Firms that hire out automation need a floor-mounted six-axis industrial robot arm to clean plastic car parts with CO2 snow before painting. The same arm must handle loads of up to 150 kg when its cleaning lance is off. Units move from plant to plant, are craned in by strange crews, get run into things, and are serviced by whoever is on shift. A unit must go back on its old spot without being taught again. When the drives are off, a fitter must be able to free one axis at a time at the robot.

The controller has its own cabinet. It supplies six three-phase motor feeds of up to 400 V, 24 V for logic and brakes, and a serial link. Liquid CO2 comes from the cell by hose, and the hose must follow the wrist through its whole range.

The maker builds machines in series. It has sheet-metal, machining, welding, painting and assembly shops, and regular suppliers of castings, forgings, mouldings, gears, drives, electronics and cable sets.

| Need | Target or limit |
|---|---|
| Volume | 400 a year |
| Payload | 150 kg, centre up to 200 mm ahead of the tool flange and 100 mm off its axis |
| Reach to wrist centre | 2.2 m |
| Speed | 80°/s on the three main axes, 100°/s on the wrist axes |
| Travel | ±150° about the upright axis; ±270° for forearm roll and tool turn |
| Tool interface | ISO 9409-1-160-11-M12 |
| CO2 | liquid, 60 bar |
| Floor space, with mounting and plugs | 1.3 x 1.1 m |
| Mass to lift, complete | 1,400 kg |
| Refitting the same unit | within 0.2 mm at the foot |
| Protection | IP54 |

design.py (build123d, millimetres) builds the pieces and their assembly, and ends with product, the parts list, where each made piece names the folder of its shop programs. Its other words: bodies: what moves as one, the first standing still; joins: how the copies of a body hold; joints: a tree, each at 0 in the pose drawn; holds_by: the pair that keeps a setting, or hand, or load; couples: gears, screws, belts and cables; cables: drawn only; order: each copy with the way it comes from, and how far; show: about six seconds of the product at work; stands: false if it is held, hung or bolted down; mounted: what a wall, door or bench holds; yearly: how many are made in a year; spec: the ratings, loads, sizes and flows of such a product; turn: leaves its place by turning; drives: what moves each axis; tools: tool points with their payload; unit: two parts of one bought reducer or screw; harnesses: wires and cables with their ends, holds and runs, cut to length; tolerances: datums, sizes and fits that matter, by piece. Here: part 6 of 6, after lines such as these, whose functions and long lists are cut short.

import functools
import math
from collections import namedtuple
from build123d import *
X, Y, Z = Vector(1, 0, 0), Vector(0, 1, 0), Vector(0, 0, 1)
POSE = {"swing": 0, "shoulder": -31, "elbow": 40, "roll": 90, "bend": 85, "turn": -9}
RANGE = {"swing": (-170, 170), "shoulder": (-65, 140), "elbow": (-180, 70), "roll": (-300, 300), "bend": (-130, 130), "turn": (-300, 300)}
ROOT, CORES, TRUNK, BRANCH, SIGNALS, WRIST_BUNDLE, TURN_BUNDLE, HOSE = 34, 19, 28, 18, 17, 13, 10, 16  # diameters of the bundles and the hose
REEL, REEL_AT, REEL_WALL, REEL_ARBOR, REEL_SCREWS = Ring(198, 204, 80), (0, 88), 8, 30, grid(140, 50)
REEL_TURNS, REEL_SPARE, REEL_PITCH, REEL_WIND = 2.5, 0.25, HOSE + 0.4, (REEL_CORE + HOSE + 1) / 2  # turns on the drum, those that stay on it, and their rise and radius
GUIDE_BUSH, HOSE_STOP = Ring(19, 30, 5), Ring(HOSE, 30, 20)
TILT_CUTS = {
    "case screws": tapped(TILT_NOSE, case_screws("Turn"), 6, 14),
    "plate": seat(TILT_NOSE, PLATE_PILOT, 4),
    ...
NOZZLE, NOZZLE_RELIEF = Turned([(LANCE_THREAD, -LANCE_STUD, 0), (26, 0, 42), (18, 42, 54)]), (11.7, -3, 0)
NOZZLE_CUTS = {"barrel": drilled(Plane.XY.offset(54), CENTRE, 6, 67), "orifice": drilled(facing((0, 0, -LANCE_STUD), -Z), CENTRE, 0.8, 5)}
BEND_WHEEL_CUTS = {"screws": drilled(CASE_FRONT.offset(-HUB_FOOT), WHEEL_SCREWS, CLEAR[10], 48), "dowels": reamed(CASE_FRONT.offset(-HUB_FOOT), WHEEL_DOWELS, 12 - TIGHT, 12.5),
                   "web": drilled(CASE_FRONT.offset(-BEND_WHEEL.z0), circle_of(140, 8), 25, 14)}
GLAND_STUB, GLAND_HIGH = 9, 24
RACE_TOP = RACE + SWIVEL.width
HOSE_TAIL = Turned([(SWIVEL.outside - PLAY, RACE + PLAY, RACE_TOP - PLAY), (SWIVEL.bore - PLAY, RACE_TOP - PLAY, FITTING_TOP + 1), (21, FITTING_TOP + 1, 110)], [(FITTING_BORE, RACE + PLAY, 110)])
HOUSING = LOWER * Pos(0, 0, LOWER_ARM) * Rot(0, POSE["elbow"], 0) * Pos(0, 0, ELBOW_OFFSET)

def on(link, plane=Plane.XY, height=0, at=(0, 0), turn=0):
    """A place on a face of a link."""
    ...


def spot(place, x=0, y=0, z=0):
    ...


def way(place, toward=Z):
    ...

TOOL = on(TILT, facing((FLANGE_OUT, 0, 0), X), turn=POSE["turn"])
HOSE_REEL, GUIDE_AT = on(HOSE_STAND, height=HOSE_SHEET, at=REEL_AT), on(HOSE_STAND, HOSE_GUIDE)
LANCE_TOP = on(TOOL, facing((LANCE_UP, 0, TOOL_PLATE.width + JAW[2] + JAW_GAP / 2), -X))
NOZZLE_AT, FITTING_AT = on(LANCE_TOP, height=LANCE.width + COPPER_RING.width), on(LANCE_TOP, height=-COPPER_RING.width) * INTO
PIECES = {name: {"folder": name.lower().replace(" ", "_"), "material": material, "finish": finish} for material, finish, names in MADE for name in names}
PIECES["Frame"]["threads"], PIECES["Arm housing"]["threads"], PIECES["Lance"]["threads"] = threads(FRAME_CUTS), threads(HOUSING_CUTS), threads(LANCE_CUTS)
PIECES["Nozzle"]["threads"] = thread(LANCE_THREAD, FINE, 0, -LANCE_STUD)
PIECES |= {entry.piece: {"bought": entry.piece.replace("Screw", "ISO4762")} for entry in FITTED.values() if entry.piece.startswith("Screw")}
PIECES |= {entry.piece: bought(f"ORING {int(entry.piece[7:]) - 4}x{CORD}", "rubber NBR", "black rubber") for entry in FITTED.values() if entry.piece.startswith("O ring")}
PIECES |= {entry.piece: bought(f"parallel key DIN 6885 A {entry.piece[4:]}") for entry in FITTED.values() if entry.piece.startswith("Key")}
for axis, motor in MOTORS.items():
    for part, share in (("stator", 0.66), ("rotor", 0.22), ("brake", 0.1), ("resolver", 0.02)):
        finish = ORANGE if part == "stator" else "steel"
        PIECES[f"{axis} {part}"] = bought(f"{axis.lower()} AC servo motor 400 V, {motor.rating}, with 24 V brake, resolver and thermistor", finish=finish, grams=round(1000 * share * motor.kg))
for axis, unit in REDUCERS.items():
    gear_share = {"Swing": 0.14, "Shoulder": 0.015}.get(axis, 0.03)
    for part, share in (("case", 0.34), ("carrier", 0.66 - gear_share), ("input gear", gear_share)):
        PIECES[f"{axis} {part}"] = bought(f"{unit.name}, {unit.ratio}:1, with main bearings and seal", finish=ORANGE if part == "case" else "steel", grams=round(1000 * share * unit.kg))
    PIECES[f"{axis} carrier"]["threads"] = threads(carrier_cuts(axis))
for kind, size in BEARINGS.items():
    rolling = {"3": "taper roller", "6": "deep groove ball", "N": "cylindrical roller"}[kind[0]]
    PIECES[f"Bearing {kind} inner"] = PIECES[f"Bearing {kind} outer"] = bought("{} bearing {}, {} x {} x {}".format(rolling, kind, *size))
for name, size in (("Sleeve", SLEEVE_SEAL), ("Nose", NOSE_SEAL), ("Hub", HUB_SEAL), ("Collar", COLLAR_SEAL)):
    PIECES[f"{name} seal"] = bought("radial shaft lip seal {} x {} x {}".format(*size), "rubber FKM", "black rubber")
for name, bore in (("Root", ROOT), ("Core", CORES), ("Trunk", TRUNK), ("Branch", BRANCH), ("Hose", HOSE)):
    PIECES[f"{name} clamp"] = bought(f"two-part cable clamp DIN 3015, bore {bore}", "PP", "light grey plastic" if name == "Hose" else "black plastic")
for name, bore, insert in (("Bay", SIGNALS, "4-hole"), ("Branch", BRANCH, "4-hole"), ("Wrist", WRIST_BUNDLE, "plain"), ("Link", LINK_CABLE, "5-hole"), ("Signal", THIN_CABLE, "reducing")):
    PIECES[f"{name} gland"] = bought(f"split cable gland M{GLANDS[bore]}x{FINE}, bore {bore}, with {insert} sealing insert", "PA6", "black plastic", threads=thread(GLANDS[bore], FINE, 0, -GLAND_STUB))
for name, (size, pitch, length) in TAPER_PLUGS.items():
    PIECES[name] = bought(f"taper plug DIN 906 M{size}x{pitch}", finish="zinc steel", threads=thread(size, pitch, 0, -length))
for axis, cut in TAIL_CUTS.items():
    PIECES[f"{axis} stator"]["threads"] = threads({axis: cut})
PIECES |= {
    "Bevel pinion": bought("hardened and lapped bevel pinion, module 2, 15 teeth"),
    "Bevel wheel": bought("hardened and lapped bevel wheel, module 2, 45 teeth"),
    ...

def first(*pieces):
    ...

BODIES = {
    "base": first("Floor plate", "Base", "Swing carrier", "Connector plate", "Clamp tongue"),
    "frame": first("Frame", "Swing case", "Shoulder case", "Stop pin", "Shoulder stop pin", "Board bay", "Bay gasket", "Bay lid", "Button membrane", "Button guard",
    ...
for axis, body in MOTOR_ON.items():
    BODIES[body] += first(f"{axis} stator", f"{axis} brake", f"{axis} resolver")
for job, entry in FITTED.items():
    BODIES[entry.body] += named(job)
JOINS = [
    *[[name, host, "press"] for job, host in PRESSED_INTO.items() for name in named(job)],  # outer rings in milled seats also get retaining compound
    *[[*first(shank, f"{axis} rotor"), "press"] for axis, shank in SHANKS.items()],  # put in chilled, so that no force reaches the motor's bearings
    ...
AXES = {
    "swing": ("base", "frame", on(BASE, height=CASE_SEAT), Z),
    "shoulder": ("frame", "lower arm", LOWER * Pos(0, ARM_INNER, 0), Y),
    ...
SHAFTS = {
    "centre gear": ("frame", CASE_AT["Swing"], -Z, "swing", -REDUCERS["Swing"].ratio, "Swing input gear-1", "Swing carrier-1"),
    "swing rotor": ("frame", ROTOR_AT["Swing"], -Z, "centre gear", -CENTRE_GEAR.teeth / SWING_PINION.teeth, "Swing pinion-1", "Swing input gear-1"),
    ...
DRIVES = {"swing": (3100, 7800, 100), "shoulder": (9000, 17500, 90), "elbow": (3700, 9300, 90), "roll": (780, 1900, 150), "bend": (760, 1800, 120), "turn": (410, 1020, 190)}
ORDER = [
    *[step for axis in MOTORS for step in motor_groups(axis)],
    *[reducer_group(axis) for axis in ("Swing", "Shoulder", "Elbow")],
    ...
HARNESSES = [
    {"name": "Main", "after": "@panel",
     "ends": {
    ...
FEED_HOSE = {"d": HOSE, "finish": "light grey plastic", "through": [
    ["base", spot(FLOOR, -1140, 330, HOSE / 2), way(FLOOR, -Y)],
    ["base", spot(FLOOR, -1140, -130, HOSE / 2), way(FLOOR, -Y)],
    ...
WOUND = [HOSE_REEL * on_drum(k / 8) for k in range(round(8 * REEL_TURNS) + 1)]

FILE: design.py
LANCE_HOSE = {"d": HOSE, "finish": "light grey plastic", "through": [
    *[["arm housing", spot(place), way(place, X)] for place in WOUND],
    *[["arm housing", spot(GUIDE_AT, z=z), way(GUIDE_AT)] for z in (-GLAND_STUB, GUIDE_BUSH.width + HOSE_STOP.width)],
    ["arm housing", spot(HOUSING, 690, 160, 195), way(HOUSING, Vector(0.99, 0, 0.08))],
    ["flange", spot(HOUSING, 900, 170, 250), way(HOUSING, Vector(0.85, 0.15, 0.5))],
    ["flange", spot(HOUSING, 1040, 200, 420), way(HOUSING)],
    ["flange", spot(HOUSING, 975, 220, 475), way(HOUSING, -X)],
    ["swivel", spot(FITTING_AT, z=HOSE_TAIL.outside[-1][2]), way(LANCE_TOP)],
]}

product = {
    "name": "Six-axis industrial robot, 150 kg, with CO2 snow lance",
    "yearly": 400,
    "pieces": PIECES,
    "bodies": BODIES,
    "joins": JOINS,
    # Both dowels of the bend wheel carry torque, so both stay round, and their holes are placed closely.
    "tolerances": {name: {"features": [{"at": spot(on(Pos(), cut.plane, -cut.depth / 2, at=at)), "position": 0.015} for at in cut.points]}
                   for name, cut in (("Bend wheel", BEND_WHEEL_CUTS["dowels"]), ("Tilt housing", TILT_CUTS["wheel dowels"]))},
    "joints": [
        *[{"name": name, "type": "hinge", "on": parent, "moves": child, "at": spot(place), "axis": way(place, axis), "range": [end - POSE[name] for end in RANGE[name]]} for name, (parent, child, place, axis) in AXES.items()],
        *[{"name": name, "type": "hinge", "on": parent, "moves": name, "at": spot(place), "axis": way(place, axis)} for name, (parent, place, axis, *_) in SHAFTS.items()],
        # The hose turns these two.
        {"name": "reel", "type": "hinge", "on": "arm housing", "moves": "reel", "at": spot(HOSE_REEL, z=REEL.width / 2), "axis": way(HOSE_REEL, -Z), "range": [0, 360 * (REEL_TURNS - REEL_SPARE)], "holds_by": "load"},
        {"name": "swivel", "type": "hinge", "on": "flange", "moves": "swivel", "at": spot(FITTING_AT, z=RACE_TOP), "axis": way(FITTING_AT), "holds_by": "load"},
    ],
    "couples": [{"follows": name, "drive": drive, "ratio": ratio, "between": gears} | ({"unit": True} if "carrier" in gears[1] else {}) for name, (_, _, _, drive, ratio, *gears) in SHAFTS.items()],
    "drives": [{"joint": name, "by": first(f"{name.title()} stator", f"{name.title()} rotor"), "rated": rated, "peak": peak, "speed": speed, "brake": True} for name, (rated, peak, speed) in DRIVES.items()],
    "tools": [{"on": "Tool flange-1", "at": spot(TOOL), "payload_kg": 150}],
    "harnesses": HARNESSES,
    "cables": [FEED_HOSE, LANCE_HOSE],
    "order": ORDER,
    "show": [
        {"move": {"swing": 35, "shoulder": 45, "elbow": -45, "roll": -40, "bend": -60, "turn": 35}, "seconds": 1.3},
        {"move": {"swing": -35, "roll": 0, "bend": -10, "turn": -20}, "seconds": 1.3},
        {"move": {"shoulder": 65, "elbow": -30, "roll": 25, "turn": -50}, "seconds": 0.8},
        {"move": {"swing": 35, "roll": -20, "bend": -135, "turn": 30}, "seconds": 1.5},
        {"move": dict.fromkeys(AXES, 0), "seconds": 1.5},
    ],
    "stands": False,
    "mounted": ["Floor plate-1"],
    "spec": {
        "grams": 1120000,
        "volts": 400, "watts": 3000, "ip": 54, "mates": [["Tool flange-1", "PCD 160"]],
        "flows": [{"of": "CO2", "bar": 60, "in": spot(FITTING_AT, z=HOSE_TAIL.outside[-1][2] - 2), "out": spot(NOZZLE_AT, z=NOZZLE.outside[-1][2] - 2), "bore": NOZZLE_CUTS["orifice"].d}],
        # The oil baths are closed, and only their warm air presses on them.
        "loads": [{"on": "Tool flange-1", "newtons": 1500, "way": [0, 0, -1]}, {"in": "Lance-1", "bar": 60}, *[{"in": name, "bar": 0.3} for name in first("Frame", "Arm housing", "Gear case", "Wrist fork")]],
    },
}
